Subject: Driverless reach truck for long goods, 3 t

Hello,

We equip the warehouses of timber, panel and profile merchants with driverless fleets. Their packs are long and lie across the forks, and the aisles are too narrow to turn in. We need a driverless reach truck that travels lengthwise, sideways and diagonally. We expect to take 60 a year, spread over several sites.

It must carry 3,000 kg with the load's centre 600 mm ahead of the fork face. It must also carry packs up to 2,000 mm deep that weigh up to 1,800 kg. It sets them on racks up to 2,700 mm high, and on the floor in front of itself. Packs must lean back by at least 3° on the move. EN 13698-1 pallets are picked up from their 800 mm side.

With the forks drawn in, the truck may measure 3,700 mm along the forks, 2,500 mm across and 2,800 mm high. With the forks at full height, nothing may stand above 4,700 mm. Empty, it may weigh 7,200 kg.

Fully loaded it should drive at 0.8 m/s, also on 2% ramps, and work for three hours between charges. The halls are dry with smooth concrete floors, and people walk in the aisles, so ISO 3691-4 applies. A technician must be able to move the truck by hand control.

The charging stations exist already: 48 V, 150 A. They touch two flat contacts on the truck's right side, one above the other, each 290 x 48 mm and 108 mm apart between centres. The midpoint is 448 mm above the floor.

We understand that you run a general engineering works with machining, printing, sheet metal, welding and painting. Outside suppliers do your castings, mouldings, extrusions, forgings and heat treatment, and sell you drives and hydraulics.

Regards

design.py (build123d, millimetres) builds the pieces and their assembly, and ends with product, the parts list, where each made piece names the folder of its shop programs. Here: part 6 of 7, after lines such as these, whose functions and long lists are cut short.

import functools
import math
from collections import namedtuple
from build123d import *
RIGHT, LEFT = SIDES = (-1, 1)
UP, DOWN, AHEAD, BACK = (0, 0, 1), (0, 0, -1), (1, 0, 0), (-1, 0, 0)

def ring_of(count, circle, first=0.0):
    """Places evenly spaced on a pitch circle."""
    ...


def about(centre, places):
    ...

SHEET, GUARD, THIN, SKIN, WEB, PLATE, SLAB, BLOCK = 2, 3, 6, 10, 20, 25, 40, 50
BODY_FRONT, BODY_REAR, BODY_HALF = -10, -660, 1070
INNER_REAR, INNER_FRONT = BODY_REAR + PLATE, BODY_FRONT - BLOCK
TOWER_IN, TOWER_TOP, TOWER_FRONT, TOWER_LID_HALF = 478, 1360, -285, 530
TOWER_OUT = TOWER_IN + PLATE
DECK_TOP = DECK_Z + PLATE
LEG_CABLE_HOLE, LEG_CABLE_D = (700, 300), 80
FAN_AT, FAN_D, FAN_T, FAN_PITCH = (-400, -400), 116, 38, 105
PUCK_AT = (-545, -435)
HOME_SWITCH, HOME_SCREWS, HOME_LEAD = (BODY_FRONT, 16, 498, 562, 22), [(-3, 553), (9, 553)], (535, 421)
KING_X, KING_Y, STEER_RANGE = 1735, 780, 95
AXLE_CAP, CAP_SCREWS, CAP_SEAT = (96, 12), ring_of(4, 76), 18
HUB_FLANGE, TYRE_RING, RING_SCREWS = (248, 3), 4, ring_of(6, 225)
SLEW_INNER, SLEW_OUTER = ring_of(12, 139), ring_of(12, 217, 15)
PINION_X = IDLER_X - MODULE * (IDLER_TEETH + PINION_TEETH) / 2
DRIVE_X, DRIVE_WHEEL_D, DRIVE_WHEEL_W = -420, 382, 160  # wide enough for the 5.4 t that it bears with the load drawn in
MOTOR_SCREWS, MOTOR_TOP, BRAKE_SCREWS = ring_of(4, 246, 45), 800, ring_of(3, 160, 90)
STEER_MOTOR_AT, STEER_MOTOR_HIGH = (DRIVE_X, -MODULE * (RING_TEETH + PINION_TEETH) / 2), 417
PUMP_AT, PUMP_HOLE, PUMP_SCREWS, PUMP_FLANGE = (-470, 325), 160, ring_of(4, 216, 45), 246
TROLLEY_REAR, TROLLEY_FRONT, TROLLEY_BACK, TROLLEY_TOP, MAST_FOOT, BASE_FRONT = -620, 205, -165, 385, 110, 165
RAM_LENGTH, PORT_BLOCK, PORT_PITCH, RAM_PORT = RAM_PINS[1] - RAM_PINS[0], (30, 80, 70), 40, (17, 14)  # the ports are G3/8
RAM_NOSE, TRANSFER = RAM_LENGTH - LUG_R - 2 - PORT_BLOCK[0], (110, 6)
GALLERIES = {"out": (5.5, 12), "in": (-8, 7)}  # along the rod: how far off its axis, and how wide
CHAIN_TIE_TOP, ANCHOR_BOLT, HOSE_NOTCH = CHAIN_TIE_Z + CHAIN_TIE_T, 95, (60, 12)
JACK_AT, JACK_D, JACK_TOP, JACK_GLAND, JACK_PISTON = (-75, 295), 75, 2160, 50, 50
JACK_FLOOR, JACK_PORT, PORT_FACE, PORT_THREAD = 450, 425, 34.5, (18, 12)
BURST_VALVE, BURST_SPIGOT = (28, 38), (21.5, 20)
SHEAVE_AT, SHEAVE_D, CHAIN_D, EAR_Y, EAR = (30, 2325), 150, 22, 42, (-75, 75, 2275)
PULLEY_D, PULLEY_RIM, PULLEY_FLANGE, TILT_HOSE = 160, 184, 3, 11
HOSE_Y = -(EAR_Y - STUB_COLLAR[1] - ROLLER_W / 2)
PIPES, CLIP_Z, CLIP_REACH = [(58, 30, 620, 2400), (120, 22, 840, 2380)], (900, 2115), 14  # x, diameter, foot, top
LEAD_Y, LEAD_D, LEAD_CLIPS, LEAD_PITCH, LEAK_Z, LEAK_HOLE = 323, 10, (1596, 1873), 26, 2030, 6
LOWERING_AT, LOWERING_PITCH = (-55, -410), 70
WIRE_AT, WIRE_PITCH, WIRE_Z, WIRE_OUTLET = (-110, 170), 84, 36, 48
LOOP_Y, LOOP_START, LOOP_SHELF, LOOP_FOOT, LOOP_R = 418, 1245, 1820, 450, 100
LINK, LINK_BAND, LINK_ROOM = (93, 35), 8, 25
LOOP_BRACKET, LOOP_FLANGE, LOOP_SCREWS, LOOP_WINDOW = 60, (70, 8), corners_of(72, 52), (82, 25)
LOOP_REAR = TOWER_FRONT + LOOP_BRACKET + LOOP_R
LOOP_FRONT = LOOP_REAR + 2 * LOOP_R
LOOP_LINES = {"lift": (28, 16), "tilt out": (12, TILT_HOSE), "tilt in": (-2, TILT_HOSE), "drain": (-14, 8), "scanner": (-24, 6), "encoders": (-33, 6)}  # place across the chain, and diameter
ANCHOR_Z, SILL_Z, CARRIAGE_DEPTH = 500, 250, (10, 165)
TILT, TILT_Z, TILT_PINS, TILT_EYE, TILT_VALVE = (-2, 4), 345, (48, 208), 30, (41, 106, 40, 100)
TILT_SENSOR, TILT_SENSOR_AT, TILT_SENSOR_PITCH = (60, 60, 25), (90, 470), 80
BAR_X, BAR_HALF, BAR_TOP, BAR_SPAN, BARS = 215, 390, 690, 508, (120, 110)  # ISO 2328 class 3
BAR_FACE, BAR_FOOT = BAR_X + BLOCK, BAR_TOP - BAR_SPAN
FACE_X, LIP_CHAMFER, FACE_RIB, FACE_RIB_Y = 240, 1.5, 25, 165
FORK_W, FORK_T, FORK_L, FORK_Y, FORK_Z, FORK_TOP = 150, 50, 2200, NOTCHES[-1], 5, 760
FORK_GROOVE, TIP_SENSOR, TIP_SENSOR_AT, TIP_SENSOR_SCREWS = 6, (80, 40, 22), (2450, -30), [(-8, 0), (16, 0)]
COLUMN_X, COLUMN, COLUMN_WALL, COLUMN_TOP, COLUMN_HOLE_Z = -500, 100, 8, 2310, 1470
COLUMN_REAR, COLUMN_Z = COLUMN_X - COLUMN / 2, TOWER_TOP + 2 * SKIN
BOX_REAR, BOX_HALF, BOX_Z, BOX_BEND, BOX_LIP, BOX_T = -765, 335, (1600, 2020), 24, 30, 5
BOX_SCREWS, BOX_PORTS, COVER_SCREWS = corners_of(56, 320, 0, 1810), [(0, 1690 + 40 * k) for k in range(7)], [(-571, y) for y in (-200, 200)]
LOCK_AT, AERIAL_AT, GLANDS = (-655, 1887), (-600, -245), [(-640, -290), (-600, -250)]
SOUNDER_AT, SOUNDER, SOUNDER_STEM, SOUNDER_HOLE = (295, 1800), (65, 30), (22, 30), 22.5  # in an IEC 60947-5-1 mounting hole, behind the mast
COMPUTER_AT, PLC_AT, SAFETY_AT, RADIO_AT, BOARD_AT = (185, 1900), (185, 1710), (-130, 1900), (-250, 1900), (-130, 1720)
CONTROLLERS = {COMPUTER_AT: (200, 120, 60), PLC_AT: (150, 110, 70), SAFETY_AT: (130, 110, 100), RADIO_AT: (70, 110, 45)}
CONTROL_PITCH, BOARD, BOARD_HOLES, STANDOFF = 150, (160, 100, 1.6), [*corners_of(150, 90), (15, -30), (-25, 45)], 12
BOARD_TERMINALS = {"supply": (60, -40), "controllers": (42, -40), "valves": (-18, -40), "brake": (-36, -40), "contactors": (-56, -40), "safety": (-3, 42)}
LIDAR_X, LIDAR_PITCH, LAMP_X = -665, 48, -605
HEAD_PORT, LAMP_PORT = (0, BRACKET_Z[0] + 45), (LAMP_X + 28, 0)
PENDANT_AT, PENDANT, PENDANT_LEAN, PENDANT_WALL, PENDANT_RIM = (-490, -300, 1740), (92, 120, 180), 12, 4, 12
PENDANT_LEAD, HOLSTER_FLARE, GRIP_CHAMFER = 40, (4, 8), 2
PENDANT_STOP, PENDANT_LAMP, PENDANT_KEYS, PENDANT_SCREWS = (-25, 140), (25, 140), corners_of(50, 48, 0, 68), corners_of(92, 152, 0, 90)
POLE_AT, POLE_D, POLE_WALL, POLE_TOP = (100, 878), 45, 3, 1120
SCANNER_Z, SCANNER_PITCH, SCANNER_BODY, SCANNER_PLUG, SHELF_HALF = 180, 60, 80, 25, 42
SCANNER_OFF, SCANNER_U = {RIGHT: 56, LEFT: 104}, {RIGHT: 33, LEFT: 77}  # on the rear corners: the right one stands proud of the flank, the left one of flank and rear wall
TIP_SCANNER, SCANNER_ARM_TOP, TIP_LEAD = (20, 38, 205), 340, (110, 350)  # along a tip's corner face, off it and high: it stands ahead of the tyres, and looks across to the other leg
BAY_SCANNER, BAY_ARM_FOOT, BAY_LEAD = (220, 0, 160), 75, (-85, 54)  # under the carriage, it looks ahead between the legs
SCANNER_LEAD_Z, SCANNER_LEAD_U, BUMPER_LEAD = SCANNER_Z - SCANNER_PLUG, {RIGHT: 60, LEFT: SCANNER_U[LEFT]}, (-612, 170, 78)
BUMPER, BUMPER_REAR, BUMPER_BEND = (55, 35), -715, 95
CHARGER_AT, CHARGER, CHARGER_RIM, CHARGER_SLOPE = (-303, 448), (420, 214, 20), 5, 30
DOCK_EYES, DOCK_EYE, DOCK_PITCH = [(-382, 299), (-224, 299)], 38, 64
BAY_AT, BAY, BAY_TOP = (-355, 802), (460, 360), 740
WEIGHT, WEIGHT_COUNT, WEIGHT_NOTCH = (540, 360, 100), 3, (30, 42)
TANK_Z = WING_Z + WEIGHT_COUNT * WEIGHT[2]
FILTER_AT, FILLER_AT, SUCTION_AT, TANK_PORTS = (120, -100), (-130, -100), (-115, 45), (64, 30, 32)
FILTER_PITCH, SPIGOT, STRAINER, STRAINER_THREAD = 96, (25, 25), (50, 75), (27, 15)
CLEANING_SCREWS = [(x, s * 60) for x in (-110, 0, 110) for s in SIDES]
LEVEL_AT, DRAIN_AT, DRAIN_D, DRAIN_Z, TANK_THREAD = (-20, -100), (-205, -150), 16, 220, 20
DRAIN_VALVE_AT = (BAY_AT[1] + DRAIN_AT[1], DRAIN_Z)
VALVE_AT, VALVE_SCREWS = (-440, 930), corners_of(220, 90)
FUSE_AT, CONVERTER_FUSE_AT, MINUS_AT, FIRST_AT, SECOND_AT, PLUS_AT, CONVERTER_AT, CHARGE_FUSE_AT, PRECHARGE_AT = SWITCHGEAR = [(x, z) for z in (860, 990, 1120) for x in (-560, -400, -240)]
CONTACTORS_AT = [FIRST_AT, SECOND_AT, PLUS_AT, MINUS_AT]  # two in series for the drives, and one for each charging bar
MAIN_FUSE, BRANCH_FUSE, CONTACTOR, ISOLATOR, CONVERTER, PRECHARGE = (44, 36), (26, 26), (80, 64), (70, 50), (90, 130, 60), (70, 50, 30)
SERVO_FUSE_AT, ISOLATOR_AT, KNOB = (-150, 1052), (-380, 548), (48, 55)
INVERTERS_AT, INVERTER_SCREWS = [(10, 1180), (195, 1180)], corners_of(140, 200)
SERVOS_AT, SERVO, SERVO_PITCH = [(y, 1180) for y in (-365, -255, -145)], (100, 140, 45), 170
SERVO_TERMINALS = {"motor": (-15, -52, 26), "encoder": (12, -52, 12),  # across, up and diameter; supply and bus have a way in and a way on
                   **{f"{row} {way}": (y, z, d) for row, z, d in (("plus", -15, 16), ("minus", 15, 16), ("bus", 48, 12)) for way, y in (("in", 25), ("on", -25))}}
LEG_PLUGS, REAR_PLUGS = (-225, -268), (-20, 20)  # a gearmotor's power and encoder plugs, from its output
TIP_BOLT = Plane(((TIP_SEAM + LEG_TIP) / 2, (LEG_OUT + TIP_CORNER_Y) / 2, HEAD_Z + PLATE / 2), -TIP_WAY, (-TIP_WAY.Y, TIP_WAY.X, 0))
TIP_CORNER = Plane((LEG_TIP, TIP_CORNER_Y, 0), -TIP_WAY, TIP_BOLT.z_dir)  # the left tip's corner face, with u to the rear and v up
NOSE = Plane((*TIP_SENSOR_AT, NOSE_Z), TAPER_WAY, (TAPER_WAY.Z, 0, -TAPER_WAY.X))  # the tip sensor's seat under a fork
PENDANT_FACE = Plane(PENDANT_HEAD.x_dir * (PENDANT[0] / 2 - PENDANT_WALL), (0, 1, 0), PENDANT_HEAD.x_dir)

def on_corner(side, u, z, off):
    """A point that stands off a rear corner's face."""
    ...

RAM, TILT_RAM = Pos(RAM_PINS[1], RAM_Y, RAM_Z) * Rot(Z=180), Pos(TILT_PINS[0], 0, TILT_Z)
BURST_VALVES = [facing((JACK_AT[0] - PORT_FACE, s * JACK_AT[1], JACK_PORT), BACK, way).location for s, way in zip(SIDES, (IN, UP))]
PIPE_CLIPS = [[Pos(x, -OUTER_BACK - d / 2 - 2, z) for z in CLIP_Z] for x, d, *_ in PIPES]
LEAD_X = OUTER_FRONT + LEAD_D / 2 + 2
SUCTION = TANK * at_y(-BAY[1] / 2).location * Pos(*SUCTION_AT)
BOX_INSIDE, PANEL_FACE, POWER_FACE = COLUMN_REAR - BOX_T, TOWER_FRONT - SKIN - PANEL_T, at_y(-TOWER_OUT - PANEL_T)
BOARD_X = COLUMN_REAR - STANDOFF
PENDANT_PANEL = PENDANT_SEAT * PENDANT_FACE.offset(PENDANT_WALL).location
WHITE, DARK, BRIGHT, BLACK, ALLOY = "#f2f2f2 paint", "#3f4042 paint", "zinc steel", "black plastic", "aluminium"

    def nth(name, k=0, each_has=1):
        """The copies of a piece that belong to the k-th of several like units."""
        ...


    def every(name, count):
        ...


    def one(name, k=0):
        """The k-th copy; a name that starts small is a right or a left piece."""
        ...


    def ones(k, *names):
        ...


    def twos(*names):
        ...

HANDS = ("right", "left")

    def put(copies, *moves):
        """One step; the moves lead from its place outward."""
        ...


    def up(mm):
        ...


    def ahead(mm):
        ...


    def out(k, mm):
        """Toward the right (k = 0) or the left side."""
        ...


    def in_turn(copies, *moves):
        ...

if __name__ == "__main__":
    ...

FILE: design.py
    def aside(name, *steps):
        return {"group": name, "steps": list(steps)}

    def from_both_sides(*names, travel=120, each_has=1):
        return [put(nth(name, k, each_has), out(k, travel)) if name[0].isupper() else put(one(name, k), out(k, travel)) for name in names for k in range(2)]

    def roller(k, race, ring, side):
        return [put([race, ring], out(side, 80)), put(one("Stub circlip", k), out(side, 40)), put(one("Side roller", k), out(side, 80))]

    frame_steps = [
        put("Rear wall-1"), *in_turn(twos("Wall lug"), ahead(100)), put(twos("Leg web"), ahead(100)), put(twos("bay floor"), up(-100)), *from_both_sides("Reach rail"),
        put(twos("Rail filler"), up(100)), *from_both_sides("wing floor", "Front wall", "Leg floor", "Bulkhead", "leg head", travel=600),
        put(every("Bay stop", 8), up(700)), put(twos("tower side"), up(400)), put("Drive deck-1", ahead(700)), put("Tower front-1", up(900)), put(twos("Hoist boss"), up(60)), put("Tower lid-1", up(60)),
        *from_both_sides("Hood cleat", "flank", travel=400), *from_both_sides("scanner shelf", travel=200), put(twos("Leg neck"), up(400)), put(twos("Leg root"), up(400)), *from_both_sides("leg skin", travel=500),
        put(twos("Tower plug", "Leg plug"), up(40)),
    ]
    steering_steps = []
    for k, hand in enumerate(HANDS):
        steering_steps += [
            aside(f"{hand} fork", put(one("Fork crown", k)), put(nth("Fork cheek", k, 2), up(-60)), put(one("Steering gear", k), up(60)),
                  put(ones(k, "Slew outer ring", "Slew inner ring"), up(60)), put(nth("Crown screw", k, len(SLEW_OUTER)), up(80)), put(one("Ring seat", k), up(40)),
                  put(one("Axle cap", k), out(1 - k, 60)), put(nth("Axle cap screw", k, len(CAP_SCREWS)), out(1 - k, 60))),
            put(f"@{hand} fork", up(-400)), put(nth("Slew screw", k, len(SLEW_INNER)), up(-360)),
        ]
        outer, inner = [
            aside(f"wheel {w + 1}", put(one("Wheel hub", w)), put(one("Tyre", w), out(side, 120)), put(one("Tyre ring", w), out(side, 40)), put(nth("Tyre screw", w, len(RING_SCREWS)), out(side, 40)),
                  put(ones(w, "Wheel bearing outer", "Wheel bearing inner"), out(side, 100)), put(one("Hub circlip", w), out(side, 60))) for w, side in ((2 * k, 1 - k), (2 * k + 1, k))]
        steering_steps += [
            aside(f"{hand} wheels", outer, put(f"@{outer['group']}"), put(one("Centre spacer", k), out(1 - k, 80)), inner, put(f"@{inner['group']}", out(1 - k, 80)), put(one("Wheel spacer", k), out(1 - k, 60))),
            put(f"@{hand} wheels", out(k, 3), up(-320)), put(one("Axle", k), out(k, 360)),
            aside(f"{hand} cassette", put(one("Cassette", k)), put(nth("Cassette post", k, 4), up(40)), put(ones(k, "Leg gearmotor", "Leg gearmotor shaft"), up(-100)),
                  put(nth("Leg gearmotor screw", k, 4), up(80)), put(one("Pinion", k), up(60)), put(one("Pinion washer", k), up(40)), put(one("Pinion screw", k), up(60)),
                  aside(f"{hand} idler", put(one("Idler", k)), put(one("Idler bush", k), up(-60))), put(f"@{hand} idler", up(80)), put(one("Idler pin", k), up(100)),
                  put(one("Idler washer", k), up(-240)), put(one("Idler screw", k), up(-240))),
            put(f"@{hand} cassette", ahead(-35), up(-12), ahead(-55), up(-400)), put(nth("Cassette dowel", k, 2), up(-400)), put(nth("Cassette screw", k, 4), up(-400)),
            put(nth("Keeper washer", k, 2), up(-400)), put(nth("Keeper screw", k, 2), up(-400)),
            put(one("Hatch", k), up(-40)), put(nth("Hatch screw", k, 4), up(-40)),
        ]
    through_door = ahead(-600)
    drive_steps = [
        put("Bay counterweight-1", up(10), ahead(2700)), put(twos("Counterweight bolt"), up(-120)),
        aside("gearbox", put(ones(0, "Gearbox case", "Gearbox countershaft", "Gearbox wheel shaft")), put("Drive wheel-1", out(0, 320)), put(every("Wheel bolt", 6), out(0, 240)),
              put(ones(0, "Drive ring outer", "Drive ring inner"), up(60)), put(every("Drive ring screw", 8), up(90))),
        put("@gearbox", up(-520)), put(every("Deck screw", 8), up(150), through_door),
        # The gearbox's pinion comes loose with it. It and the brake go on the motor at the bench, with the shaft's other end on the anvil.
        aside("traction motor", put(ones(0, "Traction stator", "Traction rotor")), put("Gearbox pinion-1", up(-60)), put(ones(0, "Brake", "Brake disc"), up(60)), put(every("Brake screw", 3), up(100))),
        put("@traction motor", up(220), through_door), put(every("Traction screw", 4), up(480), through_door),
        aside("rear gearmotor", put(ones(0, "Rear gearmotor", "Rear gearmotor shaft")), put("Rear pinion-1", up(-60)), put("Pinion washer-3", up(-40)), put("Pinion screw-3", up(-60))),
        put("@rear gearmotor", up(190), through_door), put(every("Rear gearmotor screw", 4), up(450), through_door),
        put("Pump motor-1", up(240), through_door), put(every("Pump screw", 4), up(420), through_door),
        put("Apron-1", ahead(2200)), put(every("Apron screw", 3), ahead(2200)), put("Energy chain bracket-1", ahead(2300)), put(every("Energy chain screw", 4), ahead(2300)),
        put(ones(0, "Reach barrel", "Outer reach stage", "Inner reach stage", "Reach rod", "Reach port block"), ahead(2600)), put("Clevis pin-1", up(440), through_door), put("Clevis screw-1", up(440), through_door),
    ]
    carriage_steps = [
        put("Carriage sill-1"), put(twos("Carriage rib"), up(40)), put("Anchor plate-1", up(40)), put("Carriage bridge-1", up(40)), *from_both_sides("Carriage side"),
        *[put(nth("Stub shaft", k + 3, 2), out(k, 60)) for k in range(2)], *from_both_sides("Pivot boss"), put(ones(0, "Tilt barrel", "Tilt rod"), ahead(240)),
        put("Tilt barrel pin-1", out(0, 360)), *in_turn(ones(0, "Tilt shim", "Tilt circlip"), out(1, 30), ahead(-100)),
        aside("fork frame", put("Face plate-1"), put(twos("Tilt rib"), ahead(-60)), put(twos("Face rib"), ahead(60)), *from_both_sides("Bar post"), put("Upper bar-1", up(60)), put("Lower bar-1", up(-60)),
              put(twos("Pivot ear"), ahead(-60)), put(twos("Pivot bush"), out(0, 50), ahead(-120)), put(twos("Grease nipple"), up(40)), put("Pallet sensor-1", ahead(60)),
              put(twos("Pallet sensor screw"), ahead(60)), put("Tilt sensor-1", ahead(-200)), put(twos("Tilt sensor screw"), ahead(-200))),
        put("@fork frame", ahead(200)), put(["Pivot shim-1", "Pivot shim-3"], ahead(-200)), *from_both_sides("Pivot pin", travel=300),
        *[step for k in range(2) for step in in_turn([one("Pivot shim", 2 * k + 1), one("Pivot circlip", k)], out(k, -30), ahead(-200))],
        put("Tilt pin-1", out(0, 480)), *in_turn(ones(1, "Tilt shim", "Tilt circlip"), out(1, 80), up(40), ahead(-260)),
        put(["Anchor nut-5", "Anchor nut-7"], up(560)), put(nth("Chain anchor", 1, 2), up(560)), put(["Anchor nut-6", "Anchor nut-8"], up(-50), ahead(-200)),
        *[step for k in range(4) for step in roller(k + 6, *ones(k + 2, "Mast roller race", "Mast roller"), k // 2)],
    ]
    inner_steps = [
        put("Mast head-1"), put(twos("Sheave ear", "Head gusset"), up(-60)), put(twos("inner rail"), ahead(200)), put(twos("Inner tie"), ahead(-160)), *from_both_sides("Rail flange"),
        *[put(ones(k + 4, "Stub shaft"), out(k, 100)) for k in range(2)], *[put(one("Stub shaft", k + 10), out(k, 20), up(-160), ahead(200)) for k in range(2)],
        put("Stub shaft-13", out(1, 20), ahead(200)), put("Hose pulley-1", out(1, 37), ahead(280)), put("Stub circlip-13", out(1, 30), ahead(200)),
        *[step for k in range(2) for step in (put(ones(k, "Sheave race", "Chain sheave"), out(k, 40), up(-200), ahead(280)), put(one("Stub circlip", k + 10), out(k, 20), up(-160), ahead(200)))],
        *[step for k in range(2) for step in roller(k + 4, *ones(k, "Mast roller race", "Mast roller"), k)],
        put(twos("Top stop"), up(60)), *[put(nth("Top stop screw", k, 2), out(k, -50), up(60)) for k in range(2)],
        aside("carriage", *carriage_steps), put("@carriage", up(-950)),
    ]
    mast_steps = [
        put("Trolley base-1"), put(twos("outer rail"), up(60)), put("Trolley back-1", ahead(-60)), put("Saddle-1", ahead(-340)), *from_both_sides("Trolley side"),
        *in_turn(twos("Trolley lug"), ahead(100)), *[put(nth("Stub shaft", k, 2), out(k, 60)) for k in range(2)], put("Chain tie-1", ahead(-200)), put(twos("Cap side"), up(100)), put("Cap bar-1", up(100)),
        *from_both_sides("Cap web"), put("Bay scanner arm-1", ahead(100)), put(ones(4, "Scanner", "Scanner optics"), ahead(120)), put(nth("Scanner screw", 4, 2), up(60)),
        *[step for k in range(4) for step in roller(k, *ones(k, "Reach roller race", "Reach roller"), k // 2)],
        *[put(ones(k, "Preload stud", "Preload roller"), out(k // 2, 80)) for k in range(4)],
        *[put(one("Preload nut", k), out(k // 2, -30), up(20), ahead(-300 if k % 2 else 300)) for k in range(4)],
        *[put(ones(k, "Lift barrel", "Lift rod"), up(2450)) for k in range(2)], put(twos("Barrel screw"), up(-90)), put(twos("Burst valve"), ahead(-400)),
        put(["Anchor nut-1", "Anchor nut-3"], up(460)), put(twos("Chain anchor"), up(460)), put(["Anchor nut-2", "Anchor nut-4"], up(-50), ahead(-200)),
        aside("inner mast", *inner_steps), put("@inner mast", up(2500)), put(twos("Rod screw"), up(100)),
        put(twos("Wear pad"), up(200)), *from_both_sides("Wear pad screw", each_has=2), put(twos("Side pad"), up(200)), put(twos("Pad shim"), up(200)), *from_both_sides("Pad screw"),
        *[put(ones(k, "Top roller hub", "Top roller"), up(140)) for k in range(2)], *from_both_sides("Top roller bolt"),
        *[step for k, hand in enumerate(HANDS) for step in (
            aside(f"{hand} load fork", put(one("Fork", k)), put(one("Tip sensor", k), NOSE.z_dir * 60), put(nth("Tip sensor screw", k, 2), NOSE.z_dir * 60)), put(f"@{hand} load fork", out(k, 380)))],
        put(twos("Lock pin"), up(100), ahead(2300)),
        aside("backrest", put("Backrest hoop-1"), put(twos("Backrest post"), ahead(100)), put(twos("Backrest strut"), ahead(100)), put("Backrest rail-1", ahead(100)), put(every("Backrest rod", 5), ahead(100))),
        put("@backrest", ahead(2400)), *from_both_sides("Backrest screw", each_has=2, travel=260),
        aside("oil pipe", put("Leak oil pipe-1"), put("Pipe clip-1", up(-320)), put("Pipe clip-2", up(320)), put("Pipe cap-1", up(40))),
        aside("conduit", put("Conduit-1"), put("Conduit clip-1", up(-100)), put("Conduit clip-2", up(320)), put("Conduit plug-1", up(40))),
        put("@oil pipe", out(0, 300)), put("@conduit", out(0, 300)), put(every("Clip screw", 4), out(0, 300)), put(twos("Lead clip"), ahead(2400)), put(every("Lead clip screw", 4), ahead(2400)),
        aside("duct", put("Hose duct-1"), put("Duct shelf-1", ahead(-140)), put("Duct lid-1", up(100)), put("Energy chain bracket-2", up(-20), ahead(-140)), put(nth("Energy chain screw", 1, 4), up(-90), ahead(-140))),
        put("@duct", up(15), out(1, 300)), put(every("Duct screw", 3), out(1, 300)),
        put("Lowering valve-1", up(30), out(0, 260)), put(twos("Lowering screw"), up(160), out(0, 260)), put(ones(0, "Reach encoder", "Lift encoder"), ahead(-460)), put(every("Encoder screw", 4), up(100), ahead(-460)),
    ]
    supply_steps = [
        put("Charging block-1", out(0, 60)), put(twos("Limiter sleeve"), out(0, 60)), put(twos("Charging block screw"), out(0, 60)), put(twos("Charging bar"), out(0, 60)), put(every("Bar screw", 4) + twos("Terminal screw"), out(0, 80)),
        *in_turn(twos("Terminal sleeve", "Terminal nut", "Docking sensor"), out(1, 60), up(1100)), put(every("Docking screw", 4), out(1, 60), up(1100)),
        aside("power panel", put("Power panel-1"), put([*ones(0, "Fuse", "Converter fuse", "Charge fuse", "Precharge unit", "Converter"), *every("Contactor", len(CONTACTORS_AT))], out(0, 60)),
              put(every("Switchgear screw", 2 * len(SWITCHGEAR)), out(0, 120))),
        put("@power panel", out(0, 700)), put(every("Power panel screw", 4), out(0, 700)), put("Valve block-1", out(1, 700)), put(every("Valve screw", 4), out(1, 700)),
        put("Isolator-1", ahead(65), up(200), through_door), put(twos("Isolator screw"), ahead(30), up(200), through_door), put("Drain valve-1", ahead(-80)),
        put(every("Tie rod", 4), up(700)), put("Battery-1", up(700)), *in_turn(every("Wing counterweight", WEIGHT_COUNT), up(700)),
        aside("tank", put("Tank shell-1"), put(twos("Tank end"), up(320)), put("Suction spigot-1", out(0, 60)), put("Drain spigot-1", up(-40)), put("Tank lid-1", up(60)),
              put("Strainer-1", out(1, 20), (-SUCTION_AT[0], 220, 0), up(400)), put("Tank gasket-1", up(40)), put("Cleaning cover-1", up(40)), put(every("Cleaning screw", len(CLEANING_SCREWS)), up(40)),
              put(ones(0, "Return filter", "Filler cap", "Level switch"), up(220)), put(twos("Filter screw"), up(100))),
        put("@tank", up(1000)), put(twos("Clamp bar"), up(700)), put(twos("Battery screw"), up(700)), put(every("Clamp nut", 4), up(700)),
        put("Fan-1", up(-60), through_door), put("Fan guard-1", up(-20), through_door), put(every("Fan screw", 4), up(-70), through_door), put("Remote stop aerial-1", up(60)),
        aside("drive panel", put("Drive panel-1"), put([*twos("Inverter"), *every("Servo drive", 3), "Steering fuse-1"], ahead(-60)), put(every("Inverter screw", 8) + every("Servo screw", 8), ahead(-120))),
        put("@drive panel", through_door), put(every("Drive panel screw", 4), through_door),
    ]
    face_way = PENDANT_FACE.z_dir * 60
    control_steps = [
        aside("column", put("Column foot-1"), put("Column-1", up(60)), put("Column cap-1", up(40)), put("Head grommet-1", ahead(-40))), put("@column", up(60), ahead(-400)),
        *[put([f"Column screw-{k + 1}", f"Column screw-{k + 3}"], up(60), out(k, 700)) for k in range(2)],
        aside("head", put("Head floor-1"), *from_both_sides("Head cheek"), put("Lamp grommet-1", up(-40)), put("Lidar-1", up(160)), put(twos("Lidar screw"), up(-40)), put("Spot lamp-1", up(-60)), put("Lamp screw-1", up(160))),
        put("@head", ahead(-200)), *from_both_sides("Bracket screw", each_has=2, travel=1100),
        aside("box", put("Box back-1"), put(every("Standoff", len(BOARD_HOLES)), ahead(-60)), put("Pendant grommet-1", ahead(40)), put("Holster-1", ahead(60)), put(twos("Holster screw"), ahead(-60)),
              put("Sounder-1", ahead(60)), put("Sounder nut-1", ahead(-60)), put("Box seal-1", up(-40))), put("@box", ahead(-400)),
        put(every("Box screw", 4), ahead(-300)), put(every("Port grommet", len(BOX_PORTS)), ahead(-300)),
        put(ones(0, "Navigation computer", "Vehicle controller", "Safety controller", "Remote stop receiver", "Relay board"), ahead(-300)),
        put(every("Controller screw", 2 * len(CONTROLLERS)) + every("Board screw", len(BOARD_HOLES)), ahead(-300)),
        aside("box cover", put("Box cover-1"), *from_both_sides("box end", travel=40), put("Touch panel-1", ahead(-80)), put(every("Touch panel screw", 4), ahead(260)),
              put("Key switch-1", out(0, 60)), put("Key switch nut-1", out(1, 50), ahead(200)), put("Aerial-1", up(40)), put("Gland nut-1", up(-30), ahead(120)),
              put(twos("Gland"), up(-40)), put(["Gland nut-2", "Gland nut-3"], up(30), ahead(160))),
        put("@box cover", ahead(-260)), put(twos("Cover screw"), up(520)), put(nth("Cover screw", 1, 2), up(-30), ahead(-260)),
        aside("pendant", put("Pendant face-1"), put(["Pendant stop-1", "Pendant lamp-1", *every("Pendant button", len(PENDANT_KEYS))], face_way), put("Pendant case-1", -face_way), put(every("Pendant screw", 4), face_way)),
        put("@pendant", up(100), out(0, 900)),
    ]
    cover_steps = [
        *[step for k, hand in enumerate(HANDS) for step in (
            aside(f"{hand} hood", put(one("hood skin", k)), put(one("hood front", k), ahead(300)), put(one("Hood back", k), ahead(-40)), put(one("Hood corner", k), ahead(-200))),
            put(f"@{hand} hood", out(k, 700)),
            aside(f"{hand} pole", put(one("Pole foot", k)), put(one("Pole", k), up(40)), put(one("Pole plate", k), up(40)), put(one("Foot grommet", k), up(-40)), put(one("Pole grommet", k), up(40)),
                  put(ones(k, "Stop base", "Stop lid", "Stop button"), up(40)), put(nth("Stop screw", k, 2), up(-30), out(k, 100))),
            put(f"@{hand} pole", up(40), out(k, 300)), put(nth("Pole screw", k, 4), up(60), out(k, 300)),
            aside(f"{hand} overrun stop", put(one("Overrun stop", k)), put(one("Overrun nut", k), ahead(-40)), put(one("Overrun bolt", k), ahead(-80))),
            put(f"@{hand} overrun stop", out(k, -60), up(500)), put(one("Overrun screw", k), out(k, -120), up(500)),
        )],
        put("Home switch-1", ahead(60), up(1800)), put(twos("Home screw"), up(40), ahead(60), up(1800)), put(every("Hood screw", 4), ahead(30), up(1800)),
        *[put(one("Door peg screw", k), out(k, -40), through_door) for k in range(2)],
        aside("door", put("Rear door-1"), put(twos("Door hook"), ahead(60)), put(twos("Door handle"), ahead(-60)), put(every("Handle screw", 4), ahead(60))),
        put("@door", up(18), ahead(-200)), put(every("Door screw", 6), ahead(-200)),
        *[step for k, hand in enumerate(HANDS) for step in (
            aside(f"{hand} tip", put(one("tip cover", k)), *[put(one(name, k), (60 * TIP_BOLT.z_dir.X, SIDES[k] * 60 * TIP_BOLT.z_dir.Y, 0)) for name in ("scanner arm", "Tip grommet")]),
            put(f"@{hand} tip", ahead(700)))],
        put(every("Tip screw", 4), ahead(700)), *[put(one("Tip corner screw", k), (200 * TIP_BOLT.z_dir.X, SIDES[k] * 200 * TIP_BOLT.z_dir.Y, 0)) for k in range(2)],
        *[step for k, hand in enumerate(HANDS) for step in (
            aside(f"{hand} bumper", put(one("Bumper carrier", k)), put(one("Bumper", k), up(60)), put(nth("Bumper screw", k, 4), up(-40))), put(f"@{hand} bumper", up(-120)))],
        put(every("Carrier screw", 8), up(-80)),
        *[step for k, side in enumerate((0, 1, 0, 1)) for step in (put(ones(k, "Scanner", "Scanner optics"), out(side, 260)), put(nth("Scanner screw", k, 2), up(2400)))],
    ]
    order = [*frame_steps, *steering_steps, *drive_steps, aside("mast", *mast_steps), put("@mast", ahead(2500)), put("Clevis pin-2", up(2400)), put("Clevis screw-2", up(2400)),
             *supply_steps, *control_steps, *cover_steps]

    def cable(d, finish, *way):
        """Straight runs between corners, with bends of a good three diameters; a body's name holds the corners after it."""
        body, corners, through = "frame", [], []
        for item in way:
            if isinstance(item, str):
                body = item
            else:
                corners.append((body, Vector(item)))
        runs = [b[1] - a[1] for a, b in zip(corners, corners[1:])]
        through.append([corners[0][0], list(corners[0][1]), list(runs[0].normalized())])
        for (body, corner), before, after in zip(corners[1:], runs, runs[1:]):
            reach = 3.3 * d * math.tan(math.radians(before.get_angle(after)) / 2)
            ends = [(corner - before.normalized() * reach, before), (corner + after.normalized() * reach, after)]
            through += [[body, list(point), list(run.normalized())] for point, run in (ends if reach > 0.01 else ends[:1])]
        through.append([corners[-1][0], list(corners[-1][1]), list(runs[-1].normalized())])
        return {"d": d, "finish": finish, "through": through}

    def lead(d, *way):
        return cable(d, "black rubber", *way)

    def live(d, *way):
        return cable(d, "red rubber", *way)

    def trunk(k, *onward):
        """The k-th lead's way from the tower up the column, through a port, and on to its plug in the control box."""
        row, y = k // 3, 7 * (k % 3 - 1)
        x, z = COLUMN_X - 27 + 9 * row, BOX_PORTS[row][1]
        return (x, y, 1290 - 9 * k), (x, y, z), (-690, y, z), *onward

    def plug(unit_at, k):
        """The k-th socket of a unit in the control box, reached from behind."""
        _, high, deep = CONTROLLERS[unit_at]
        y, z = unit_at[0] + 7 * k, unit_at[1] + 18 - high / 2
        return (-700, y, z), (BOX_INSIDE - deep - 10, y, z)

    def board_plug(name):
        """A terminal of the relay board, reached over the nearer edge."""
        u, v = BOARD_TERMINALS[name]
        y, z = BOARD_AT[0] - u, BOARD_AT[1] + v
        outside = z + math.copysign(28, v)
        return (-690, y, outside), (BOARD_X - 7, y, outside), (BOARD_X - 7, y, z)

    def in_pendant(at, deep):
        """A point behind the pendant's face."""
        return tuple((PENDANT_PANEL * Pos(*at, -deep)).position)

    def stud(inverter, k):
        """B+, B-, U, V or W of an inverter, reached from behind."""
        y, z = INVERTERS_AT[inverter][0] + 60 - 30 * k, INVERTERS_AT[inverter][1] - 60
        return (PANEL_FACE - 140, y, z), (PANEL_FACE - 78, y, z)

    def drive_plug(inverter, k):
        y, z = INVERTERS_AT[inverter][0] + 12 * k, INVERTERS_AT[inverter][1] + 55
        return (PANEL_FACE - 115, y, z), (PANEL_FACE - 80, y, z)

    def servo_plug(servo, name, x):
        """A terminal of a servo drive, reached from x behind it."""
        y, z = about(SERVOS_AT[servo], [SERVO_TERMINALS[name][:2]])[0]
        return (x, y, z), (PANEL_FACE - SERVO[2] - 10, y, z)

    def looped(row):
        """The two links that take a pole of the supply, or the bus, on from the left servo drive to the rear and the right one."""
        return [(*servo_plug(k + 1, f"{row} on", -390)[::-1], *servo_plug(k, f"{row} in", -390)) for k in range(2)]

    def servo_fuse(side):
        y, z = SERVO_FUSE_AT[0] + 30 * side, SERVO_FUSE_AT[1]
        return (PANEL_FACE - 85, y, z), (PANEL_FACE - BRANCH_FUSE[1] - 14, y, z)

    def terminal(at, size, side, out_to):
        """A power stud of the switchgear, reached from the right."""
        return (at[0] + 30 * side, out_to, at[1]), (at[0] + 30 * side, POWER_FACE.origin.Y - size[1] - 14, at[1])

    def panel_plug(at, size, k):
        """The k-th socket of the converter or the precharge unit."""
        x, z = at[0] + 10 * k, at[1] + 18 - size[1] / 2
        return (x, -612, z), (x, POWER_FACE.origin.Y - size[2] - 10, z)

    def converter_plug(k):
        return panel_plug(CONVERTER_AT, CONVERTER, k)

    def coil(at, side, rise):
        """A contactor's coil and mirror terminals, on its side."""
        return at[0] + 44 * side, -545, at[1] + rise

    def isolator(side):
        y, z = ISOLATOR_AT[0] + 30 * side, ISOLATOR_AT[1]
        return (-515, y, z), (INNER_REAR + ISOLATOR[1] + 14, y, z)

    def feeder(k):
        """The k-th power cable's way from the tower's rear window, over the motors, to its inverter."""
        x, y, low, high = PANEL_FACE - 140, -375 + 16 * k, 748 - 16 * k, 1020 - 16 * k
        end = stud(k // 2, 1 - k % 2)
        return (x, -560, low), (x, y, low), (x, y, high), (x, end[0][1], high), *end

    def valve_coil(k, y=0):
        x = VALVE_AT[0] + 55 * k - 82.5
        return (x, VALVE_Y + y, VALVE_AT[1] + 130), (x, VALVE_Y + y, VALVE_AT[1] + 170)

    def tilt_plug(k):
        """The k-th socket of the inclinometer, which takes the sensors of the fork frame on to its bus."""
        y, z = TILT_SENSOR_AT[0] + 8 * k, TILT_SENSOR_AT[1] + 18 - TILT_SENSOR[1] / 2
        return (183, y, z), (FACE_X - TILT_SENSOR[2] - 10, y, z)

    def along_fork(s):
        """From a tip sensor, in the fork's groove, and over its top."""
        x, y, z = BAR_FACE + FORK_T / 2, s * FORK_Y - (FORK_W - FORK_GROOVE) / 2, FORK_Z + FORK_T / 2
        start = TIP_SENSOR_AT[0] - TIP_SENSOR[0] / 2
        return (start + 1, y + 28, z - 2), (start - 14, y + 28, z - 3), (start - 30, y, z - 2), (start - 110, y, z), (x, y, z), (x, y, FORK_TOP + 30), (BAR_X - 4, y, FORK_TOP + 30)

    def scanner_lead(s):
        return on_corner(s, SCANNER_LEAD_U[s], SCANNER_LEAD_Z, SCANNER_OFF[s] - (34, 40)[s == LEFT]), on_corner(s, SCANNER_LEAD_U[s], SCANNER_LEAD_Z, -32)

    def tip_lead(s):
        """From a front scanner, in through the tip cover, and past the steering gear along the leg's skin."""
        (u, off, z), (hole, high) = TIP_SCANNER, TIP_LEAD
        way = [(u + SCANNER_BODY / 2, z - SCANNER_PLUG, off), (hole, z - SCANNER_PLUG, off), (hole, high, 24), (hole, high, -22)]
        inside = [(1760, 946, high), (450, 946, high), (250, 684, 330)]
        return [(x, s * y, z) for x, y, z in [*[tuple(TIP_CORNER.from_local_coords(point)) for point in way], *inside]]

    def from_leg(s, lane, z):
        """Through the front wall, up behind it, and in by the tower's front window."""
        y, x = s * (LEG_CABLE_HOLE[0] + 16 * lane), -236 - 12 * (lane + 1)
        return (40, y, LEG_CABLE_HOLE[1]), (-74, y, LEG_CABLE_HOLE[1]), (-74, y, z), (-74, s * (585 + 11 * lane), z), (x, s * (585 + 11 * lane), z), (x, s * 440, z)

    def over_sheave(y, radius):
        x, z = SHEAVE_AT
        return [["inner mast", [x - radius * math.cos(a), y, z + radius * math.sin(a)], [math.sin(a), 0, math.cos(a)]] for a in (k * math.pi / 4 for k in range(5))]

    def reeved(rising, falling):
        """A cable that goes over the mast's head between two runs."""
        (_, (x, y, _), _) = rising["through"][-1]
        return {**rising, "through": [*rising["through"], *over_sheave(y, SHEAVE_AT[0] - x), *falling["through"]]}

    def loop(y):
        """The energy chain hangs 2,280 long in a U from the tower to the shelf in the duct; the full reach draws 2,070 of it."""
        bottom = LOOP_FOOT + LOOP_R
        return [["frame", [LOOP_REAR - LOOP_R, y, LOOP_START], list(AHEAD)], ["frame", [LOOP_REAR, y, LOOP_START - LOOP_R], list(DOWN)], ["frame", [LOOP_REAR, y, bottom], list(DOWN)],
                ["frame", [LOOP_REAR + LOOP_R, y, LOOP_FOOT], list(AHEAD)], ["frame", [LOOP_FRONT, y, bottom], list(UP)], ["trolley", [LOOP_FRONT, y, LOOP_SHELF - LOOP_BRACKET], list(UP)]]

    def in_loop(name, way, x, top, onward):
        """A line in its own lane of the energy chain, clamped in both brackets. It comes up the tower at x, and turns over the duct's shelf at the height top."""
        y, d = LANES[name], LOOP_LINES[name][1]
        start, end = lead(d, *way, (x, y, LOOP_START), (TOWER_FRONT, y, LOOP_START)), lead(d, "trolley", (LOOP_FRONT, y, LOOP_SHELF), (LOOP_FRONT, y, top), *onward)
        return {**start, "through": [*start["through"], *loop(y), *end["through"]]}

    PLUS, MINUS = ((BAY_AT[0] - 120 + 120 * k, 110 - BAY_AT[1], BAY_TOP + 22) for k in range(2))
    TANK_X, TANK_Y = BAY_AT
    LIFT_PORTS = [tuple((valve * Pos(BURST_SPIGOT[1], 0, BURST_SPIGOT[0])).position) for valve in BURST_VALVES]
    RAM_PORTS = [tuple((RAM * Pos(RAM_NOSE + PORT_BLOCK[0] / 2, math.copysign(PORT_PITCH / 2, y), PORT_BLOCK[2] / 2)).position) for y, _ in GALLERIES.values()]
    LANES = {name: LOOP_Y + place for name, (place, _) in LOOP_LINES.items()}
    VALVE_Y, VALVE_FOOT = TOWER_OUT + 35, VALVE_AT[1] - 60
    PIPE_X, PIPE_Y = PIPES[0][0], PIPE_CLIPS[0][0].position.Y
    HOSE_REAR, HOSE_FRONT = (SHEAVE_AT[0] + s * (PULLEY_D + TILT_HOSE) / 2 for s in SIDES)

    # Leads and hoses end at their terminals and ports without lugs, plugs or fittings, and their ties are left out
    # 48 V, 400 A on 95 mm2: battery, fuse, isolator, two contactors in series, and a pair of cables to each inverter; through a fuse of 100 A, on a red and a black core of 25 mm2, from servo drive to servo drive.
    # The precharge unit lies across the second contactor, and passes that one's coil current only once the drives' capacitors are charged.
    # 48 V, 150 A on 50 mm2: charging bars, a contactor in each pole, a fuse of 160 A, isolator, battery. The vehicle controller closes both only when docked.
    # 24 V, 20 A: converter, behind the isolator and a fuse of 15 A. It feeds only the relay board, which has a fused way each for
    # the safety controller with its scanners and the remote stop's receiver, for the vehicle controller with the computer, sensors, lamp, sounder and fan, and for the coils.
    # Traction motor and its encoder: inverter 1. Pump motor: inverter 2. Steering motors: servo drives 1 to 3, each by a power cable with a pair for the brake,
    # and an encoder lead of its own; the rear one (32 A, 60 A peak) on 4 x 6 mm2, those in the legs (16 A, 30 A peak) on 4 x 2.5 mm2.
    # The safety controller holds three force-guided relays on the board. Two in series feed both drive contactors, every valve coil and the third, which lifts the traction brake:
    # a stop cuts the drives, shuts the lowering and tilt valves and sets the brake, and the brake alone is set for lifting and parking, or when an inverter trips.
    # It reads back the three relays and the contactors' mirror contacts before each start. Its own bus takes safe torque off to all five drives, and brings speed and steering angles for the scanners' fields.
    # Stop buttons, pendant, key switch, the two outputs of the remote stop's receiver, bumpers and five scanners: safety controller, which is linked to the vehicle controller for stops, jogging, the brake and the lift's height.
    # Valve set points, load pressure, oil level, wire encoders, home switch, inclinometer, fork-tip, pallet and docking sensors, battery management, lamp, sounder, fan and the drives' CAN: vehicle controller.
    # It ends lowering when the load pressure falls under the empty carriage's, before the chains go slack. Lidar, touch panel and aerial: navigation computer.
    cables = [
        live(15, PLUS, (*PLUS[:2], FUSE_AT[1]), *terminal(FUSE_AT, MAIN_FUSE, 1, -605)),
        live(15, *terminal(FUSE_AT, MAIN_FUSE, -1, -612)[::-1], (-590, -612, 700), (-515, -410, 700), *isolator(-1)),
        live(15, *isolator(1)[::-1], (-515, -350, 748), (-560, -570, 748), (-560, -642, 820), *terminal(FIRST_AT, CONTACTOR, -1, -642)),
        live(15, *terminal(FIRST_AT, CONTACTOR, 1, -642)[::-1], *terminal(SECOND_AT, CONTACTOR, -1, -642)),
        live(15, *terminal(SECOND_AT, CONTACTOR, 1, -642)[::-1], (-385, -642, 850), *feeder(1)),
        live(15, *terminal(SECOND_AT, CONTACTOR, 1, -662)[::-1], (-470, -662, 850), *feeder(3)),
        *[lead(15, MINUS, (*MINUS[:2], 812), (x, y, 812), *feeder(k)) for k, x, y in ((0, -443, -615), (2, -385, -590))],
        *[live(4, *panel_plug(PRECHARGE_AT, PRECHARGE, s - 0.5)[::-1], *terminal(SECOND_AT, CONTACTOR, s, -612)) for s in SIDES],
        live(12, (CHARGER_AT[0], -1053, 502), (CHARGER_AT[0], -1005, 502), (CHARGER_AT[0], -1005, 735), (CHARGER_AT[0], -920, 835), *terminal(PLUS_AT, CONTACTOR, 1, -720)),
        live(12, *terminal(PLUS_AT, CONTACTOR, -1, -635)[::-1], *terminal(CHARGE_FUSE_AT, BRANCH_FUSE, 1, -635)),
        live(12, *terminal(CHARGE_FUSE_AT, BRANCH_FUSE, -1, -668)[::-1], *terminal(FIRST_AT, CONTACTOR, -1, -668)),
        lead(12, (CHARGER_AT[0], -1053, 394), (CHARGER_AT[0], -1005, 394), (-210, -1005, 470), (-210, -1005, 735), (-210, -920, 835), *terminal(MINUS_AT, CONTACTOR, 1, -720)),
        lead(12, *terminal(MINUS_AT, CONTACTOR, -1, MINUS[1])[::-1], (*MINUS[:2], MINUS_AT[1]), MINUS),
        live(5, *terminal(FIRST_AT, CONTACTOR, -1, -610)[::-1], *terminal(CONVERTER_FUSE_AT, BRANCH_FUSE, -1, -610)),
        live(5, *terminal(CONVERTER_FUSE_AT, BRANCH_FUSE, 1, -598)[::-1], (-480, -598, 935), (-480, -598, 1040), *converter_plug(3)),
        lead(5, MINUS, (*MINUS[:2], 1050), *converter_plug(2)),
        live(9, stud(0, 0)[1], (-415, 70, 1120), (-415, 10, 1060), *servo_fuse(1)),
        live(9, *servo_fuse(-1)[::-1], (-390, -120, 1100), *servo_plug(2, "plus in", -390)), *[live(9, *link) for link in looped("plus")],
        lead(9, stud(0, 1)[1], (-415, 40, 1120), (-415, 40, 1195), *servo_plug(2, "minus in", -415)), *[lead(9, *link) for link in looped("minus")],
        *[lead(10, *stud(0, k)[::-1], (-470, 70 - 30 * k, 1050), (-470, 60 - 20 * k, 1000), "drive unit", (-549, 60 - 20 * k, 880), (-549, 60 - 20 * k, 715)) for k in (2, 3, 4)],
        lead(5, *drive_plug(0, -2)[::-1], (-490, -38, 1160), (-490, -38, 1000), "drive unit", (-549, -36, 880), (-549, -36, 715)),
        *[lead(10, *stud(1, k)[::-1], (-579, 385 - 20 * k, 1000), (-579, 385 - 20 * k, 780)) for k in (2, 3, 4)],
        lead(5, *drive_plug(1, 2)[::-1], (-579, 360, 1100), (-579, 360, 780)),
        *[lead(d, (DRIVE_X, STEER_MOTOR_AT[1] + y, DECK_TOP + STEER_MOTOR_HIGH), (DRIVE_X, STEER_MOTOR_AT[1] + y, 980), *servo_plug(1, name, DRIVE_X))
          for d, y, name in zip((16, 6), REAR_PLUGS, ("motor", "encoder"))],
        *[lead(d, (KING_X + PINION_X + x, s * KING_Y, 227), (KING_X + PINION_X + x, s * KING_Y, top), (1000, s * (LEG_CABLE_HOLE[0] + 16 * lane), LEG_CABLE_HOLE[1]), *from_leg(s, lane, z),
               (-248 - 12 * lane, s * 440, 800), (back, SERVOS_AT[s + 1][0] + SERVO_TERMINALS[name][0], 1010), *servo_plug(s + 1, name, back))
          for s in SIDES for d, x, top, lane, z, back, name in ((13, LEG_PLUGS[0], 300, 0, 560, -410, "motor"), (6, LEG_PLUGS[1], 270, 2, 596, -410, "encoder"))],
        lead(4, (FAN_AT[0] - 60, FAN_AT[1], 1340), (-480, FAN_AT[1], 1340), (-480, FAN_AT[1], 1290), (-455, -120, 1128), *trunk(18, *plug(PLC_AT, -5))),
        lead(7, *converter_plug(-1)[::-1], (-570, -612, 1010), (-560, -598, 900), (-535, -590, 800), (-535, -590, 655), (-590, -380, 655), (-590, -380, 1200), *trunk(0, *board_plug("supply"))),
        lead(6, coil(FIRST_AT, 1, -25), (-480, -545, 965), (-480, -545, 620), (-575, -545, 620), (-575, -360, 620), (-575, -360, 1180), *trunk(1, *board_plug("contactors"))),
        lead(5, coil(FIRST_AT, 1, 25), coil(SECOND_AT, -1, 25)), lead(5, coil(SECOND_AT, 1, 25), (-320, -545, 1015), (-300, -580, 1065), *panel_plug(PRECHARGE_AT, PRECHARGE, 1.5)),
        lead(4, coil(PLUS_AT, 1, -25), (-175, -545, 965), (-175, -545, 885), coil(MINUS_AT, 1, 25)),
        lead(4, coil(MINUS_AT, -1, -25), (-315, -545, 835), (-315, -545, 665), (-315, -455, 665), (-315, -455, 900), (-470, -455, 1060), *trunk(20, *plug(PLC_AT, 2))),
        lead(6, "drive unit", (DRIVE_X - 50, 0, MOTOR_TOP + 65), (DRIVE_X - 50, 0, 900), (DRIVE_X - 50, 50, 940), "frame", (-522, 90, 1060), *trunk(2, *board_plug("brake"))),
        # The drives' CAN and their safety bus run on from drive to drive in the same leads
        lead(6, *drive_plug(0, 0)[::-1], *trunk(5, *plug(PLC_AT, -4))), lead(6, *drive_plug(0, 1)[::-1], (-470, 30, 1200), (-482, 40, 1110), (-482, -7, 1110), *trunk(15, *plug(SAFETY_AT, 5))),
        lead(6, *drive_plug(0, 2)[::-1], *drive_plug(1, -2)), lead(6, *drive_plug(0, -1)[::-1], (-418, -2, 1275), *servo_plug(2, "bus in", -403)), *[lead(6, *link) for link in looped("bus")],
        *[lead(d, *valve_coil(0, y), (x, VALVE_Y + y, 1100), (x, VALVE_Y + y, 650), (x, 450 + y, 650), (x, 450 + y, 1180), *onward)
          for d, x, y, onward in ((6, -592, -8, trunk(8, *plug(PLC_AT, -3))), (7, -582, 8, trunk(17, *board_plug("valves"))))],
        *[lead(5, (VALVE_AT[0] + x, VALVE_Y, 1060), (VALVE_AT[0] + x, VALVE_Y, 1085), (VALVE_AT[0] + x + 45, VALVE_Y, 1085), (VALVE_AT[0] + x + 45, VALVE_Y, 1060)) for x in (-77.5, -22.5, 32.5)],
        lead(5, (TANK_X + LEVEL_AT[0], TANK_Y + LEVEL_AT[1], BAY_TOP + 30), (TANK_X + LEVEL_AT[0], TANK_Y + LEVEL_AT[1], VALVE_AT[1]), (TANK_X + LEVEL_AT[0], TOWER_OUT + 70, VALVE_AT[1])),
        lead(5, (BAY_AT[0] + 120, 110 - BAY_AT[1], BAY_TOP + 20), (BAY_AT[0] + 120, 110 - BAY_AT[1], 790), (-290, -540, 790), (-290, -540, 640), (-290, -400, 640), (-290, -400, 930), (-480, -400, 1020),
             (-480, -200, 1263), *trunk(3, *plug(PLC_AT, -2))),
        lead(5, (BODY_FRONT, -HOME_LEAD[0], HOME_LEAD[1]), (-88, -HOME_LEAD[0], HOME_LEAD[1]), (-88, -1035, HOME_LEAD[1]), (-88, -1035, 290), (DOCK_EYES[1][0] + 24, -1035, 290)),
        lead(5, (DOCK_EYES[0][0] + 24, -1045, 315), (DOCK_EYES[1][0] - 24, -1045, 315)),
        lead(5, (DOCK_EYES[1][0] + 24, -1045, 315), (-95, -1045, 315), (-95, -1015, 620), (-95, -560, 620), (-275, -560, 620), (-275, -420, 620), (-275, -420, 920), (-470, -420, 1000), (-470, -220, 1254),
             *trunk(4, *plug(PLC_AT, -1))),
        *[lead(6, (POLE_AT[0], s * POLE_AT[1], 1184), (POLE_AT[0], s * POLE_AT[1], 345), (POLE_AT[0], s * 716, 320), *from_leg(s, 1, 585), (-260, s * 440, 860), (-490, s * 440, 1020),
               *trunk(10 + s, *plug(SAFETY_AT, s))) for s in SIDES],
        lead(6, *tip_lead(LEFT), *from_leg(LEFT, -1, 540), (-236, 440, 820), (-505, 425, 1020), *trunk(14, *plug(SAFETY_AT, 2))),
        # The right tip's lead goes up beside the others, and under them through the top port
        lead(6, *tip_lead(RIGHT), *from_leg(RIGHT, -1, 540), (-236, -447, 820), (-530, -447, 1020), (COLUMN_X, -14, 1100), (COLUMN_X, -14, BOX_PORTS[6][1] - 30),
             (COLUMN_X - 30, -3.5, BOX_PORTS[6][1] - 6), (-690, -3.5, BOX_PORTS[6][1] - 6), *plug(SAFETY_AT, -6)),
        lead(6, *scanner_lead(RIGHT), (-102, -1003, SCANNER_LEAD_Z), (-102, -1003, 605), (-102, -575, 605), (-305, -575, 605), (-305, -432, 605), (-305, -432, 880), (-500, -432, 980), (-520, -420, 1150),
             *trunk(6, *plug(SAFETY_AT, -4))),
        lead(6, *scanner_lead(LEFT), (*scanner_lead(LEFT)[1][:2], 250), (-605, 945, 330), (-605, 945, 450), (-626, 900, 560), (-626, 560, 560), (-570, 540, 560), (-570, 440, 560), (-560, 440, 1100), *trunk(16, *plug(SAFETY_AT, 4))),
        *[lead(5, (BUMPER_REAR, s * BUMPER_LEAD[1], BUMPER_LEAD[2]), (BUMPER_LEAD[0], s * BUMPER_LEAD[1], BUMPER_LEAD[2]), (BUMPER_LEAD[0], s * BUMPER_LEAD[1], 1120), *trunk(k, *plug(SAFETY_AT, 3 * s)))
          for s, k in zip(SIDES, (7, 13))],
        lead(4, (*PUCK_AT, TOWER_TOP - 4), (*PUCK_AT, 1182), *trunk(12, *plug(RADIO_AT, -1))),
        lead(5, plug(RADIO_AT, 1)[1], *[(-716, *point[1:]) for point in (plug(RADIO_AT, 1)[0], plug(SAFETY_AT, -2)[0])], plug(SAFETY_AT, -2)[1]),
        lead(4, (LIDAR_X + 32.5, -5, 2245), (-600, -5, HEAD_PORT[1]), (COLUMN_X, -5, HEAD_PORT[1]), (COLUMN_X, -5, BOX_PORTS[6][1] + 6), (-690, -5, BOX_PORTS[6][1] + 6), *plug(COMPUTER_AT, -6)),
        lead(4, (LAMP_X + 12, 0, 2195), (*LAMP_PORT, 2195), (*LAMP_PORT, HEAD_PORT[1]), (COLUMN_X - 10, 1, HEAD_PORT[1]), (COLUMN_X - 10, 1, BOX_PORTS[6][1] + 6), (-680, 1, BOX_PORTS[6][1] + 6), *plug(PLC_AT, 1)),
        lead(4, (COLUMN_REAR - SOUNDER_STEM[1], *SOUNDER_AT), (-700, *SOUNDER_AT), *plug(PLC_AT, 7)),
        lead(4, (*AERIAL_AT, BOX_Z[1] - 12), (*AERIAL_AT, 1985), (-690, -200, 1985), (-690, 120, 1985), *plug(COMPUTER_AT, -4)),
        lead(5, (BOX_REAR + 40, 60, 1800), (-700, 60, 1800), *plug(COMPUTER_AT, -2)), lead(5, *plug(COMPUTER_AT, 2)[::-1], *plug(PLC_AT, 3)),
        lead(5, *plug(PLC_AT, 5)[::-1], (-700, 0, 1630), *board_plug("controllers")), lead(7, *plug(SAFETY_AT, 0)[::-1], *board_plug("safety")),
        lead(5, *plug(SAFETY_AT, 7)[::-1], *plug(PLC_AT, -6)),
        lead(4, (LOCK_AT[0], 30 - BOX_HALF, LOCK_AT[1]), (LOCK_AT[0], -260, LOCK_AT[1]), (-700, -220, LOCK_AT[1]), *plug(SAFETY_AT, -7)),
        # The pendant's cord has a spiral in the box, and pulls out through its grommet; drawn straight
        lead(5, in_pendant(PENDANT_STOP, 24), in_pendant(PENDANT_STOP, 52), (PENDANT_AT[0] - 8, PENDANT_AT[1], PENDANT_AT[2] + PENDANT_LEAD), (-690, PENDANT_AT[1], PENDANT_AT[2] + PENDANT_LEAD), *plug(SAFETY_AT, -5)),
        *[lead(2, in_pendant(key, 20), in_pendant(key, 36), in_pendant(stop, 36), in_pendant(stop, 24)) for key, stop in zip([*PENDANT_KEYS, PENDANT_LAMP], about(PENDANT_STOP, ring_of(len(PENDANT_KEYS) + 1, 14, 180)))],
        # Hydraulics: tank, pump, valve block, return filter; two hoses to the port block of the reach cylinder, two to the tilt cylinder's holding valve, one to the lowering valve and on to both burst valves
        lead(32, tuple((SUCTION * Pos(0, 0, SPIGOT[1])).position), (PUMP_AT[0], PUMP_AT[1] + 74, DECK_TOP - 65)),
        lead(DRAIN_D, (TANK_X + DRAIN_AT[0], DRAIN_VALVE_AT[0], TANK_Z + GUARD - SPIGOT[1]), (TANK_X + DRAIN_AT[0], *DRAIN_VALVE_AT), (BODY_REAR + 40, *DRAIN_VALVE_AT)),
        lead(16, (PUMP_AT[0] + 72, PUMP_AT[1], 405), (-360, PUMP_AT[1], 405), (-300, 400, 430), (-300, 400, 620), (-300, 537, 620), (-335, 537, 760), (-335, 537, VALVE_FOOT)),
        lead(19, (VALVE_AT[0] + 125, VALVE_Y, 930), (TANK_X + FILTER_AT[0], VALVE_Y, 930), (TANK_X + FILTER_AT[0], VALVE_Y, 778), (TANK_X + FILTER_AT[0], TANK_Y + FILTER_AT[1] - 52, 778)),
        *[lead(16, (x, 560, VALVE_FOOT), (x, 560, z), (*port[:2], z), port) for port, x, z in zip(RAM_PORTS, (-553, -525), (464, 430))],
        *[{"d": LINK_BAND, "finish": BLACK, "through": loop(LOOP_Y + s * (LINK[0] - LINK_BAND) / 2)} for s in SIDES],
        in_loop("lift", [(-370, 560, VALVE_FOOT), (-370, 560, 740), (-280, 560, 655), (-280, LANES["lift"], 655), (-280, LANES["lift"], 840), (-400, LANES["lift"], 1000)], -400, 1895,
                [(126, 354, 1895), (126, 354, 450), (-160, 354, 450), (-160, -410, 450), (-80, -410, 450)]),
        *[reeved(in_loop(name, [(x, 520, VALVE_FOOT), (x, 520, 740), (-322, 520, z), (-322, LANES[name], z), (-322, LANES[name], 840), (-420, LANES[name], 1000)], -420, top,
                         [(-140, LANES[name], top), (-140, lane, top), (HOSE_REAR, lane, top), (HOSE_REAR, lane, CHAIN_TIE_TOP)]),
                 lead(TILT_HOSE, "carriage", (HOSE_FRONT, lane, ANCHOR_Z + BLOCK), "tilt barrel", (HOSE_FRONT, lane, TILT_Z + TILT_VALVE[3])))
          for name, x, z, top, lane in (("tilt in", -420, 575, 1888, HOSE_Y - 9.5), ("tilt out", -400, 600, 1868, HOSE_Y + 2))],
        lead(13, "trolley", (LOWERING_AT[0] - 25, -385, JACK_PORT), (LIFT_PORTS[0][0], -385, JACK_PORT), LIFT_PORTS[0]),
        lead(13, "trolley", (LOWERING_AT[0] - 25, -385, 488), (LIFT_PORTS[1][0], -385, 488), (*LIFT_PORTS[1][:2], 488), LIFT_PORTS[1]),
        # Leak oil from the heads of both lift cylinders: to the drain gallery of the lowering valve, and on to the return line at the valve block
        lead(LEAD_D, "trolley", (JACK_AT[0], -JACK_AT[1] - JACK_D / 2, LEAK_Z), (JACK_AT[0], -378, LEAK_Z), (0, PIPE_Y, LEAK_Z), (PIPE_X - PIPES[0][1] / 2, PIPE_Y, LEAK_Z)),
        lead(13, "trolley", (PIPE_X, PIPE_Y, PIPES[0][2]), (PIPE_X, PIPE_Y, 560), (PIPE_X, -410, 460), (LOWERING_AT[0] + 25, -410, 460)),
        lead(LEAD_D, "trolley", (JACK_AT[0], JACK_AT[1] + JACK_D / 2, LEAK_Z), (JACK_AT[0], 384, LEAK_Z), (0, 350, LEAK_Z), (LEAD_X + 10, 350, LEAK_Z - 10), (LEAD_X, LEAD_Y, 1940), (LEAD_X, LEAD_Y, 400),
             (LEAD_X + 12, 360, 320), (-126, 360, 320), (-126, -365, 320), (160, -365, 320), (160, -430, 430), (LOWERING_AT[0] + 25, -430, 430)),
        in_loop("drain", [(-440, 520, VALVE_FOOT), (-440, 520, 700), (-322, 520, 555), (-322, LANES["drain"], 555), (-322, LANES["drain"], 840), (-420, LANES["drain"], 1000)], -420, 1875,
                [(100, 351, 1875), (100, 351, 475), (-165, 351, 475), (-165, -430, 475), (LOWERING_AT[0] - 25, -430, 475)]),
        # The mast's sensors
        in_loop("scanner", [*plug(SAFETY_AT, 6)[::-1], *trunk(19)[::-1], (-473, 60, 1140), (-473, LANES["scanner"], 1140)], -473, 1860,
                [(36, 352, 1860), (36, 352, 525), (-165, 352, 525), (-165, BAY_LEAD[1], 525), (*BAY_LEAD, 525), (*BAY_LEAD, MAST_FOOT + 6), (130, BAY_LEAD[1], MAST_FOOT + 6),
                 (166, BAY_LEAD[1], BAY_SCANNER[2] - SCANNER_PLUG), (BAY_SCANNER[0] - 31, 31, BAY_SCANNER[2] - SCANNER_PLUG)]),
        in_loop("encoders", [*plug(PLC_AT, 0)[::-1], *trunk(10)[::-1]], -440, 1851,
                [(52, 352, 1851), (52, 352, 500), (-165, 352, 500), (-165, 240, 500), (WIRE_AT[0], 240, 420), (WIRE_AT[0], WIRE_AT[1] + 32, 420)]),
        lead(6, "trolley", (WIRE_AT[0], WIRE_AT[1] - 32, 420), (WIRE_AT[0], 32 - WIRE_AT[1], 420)),
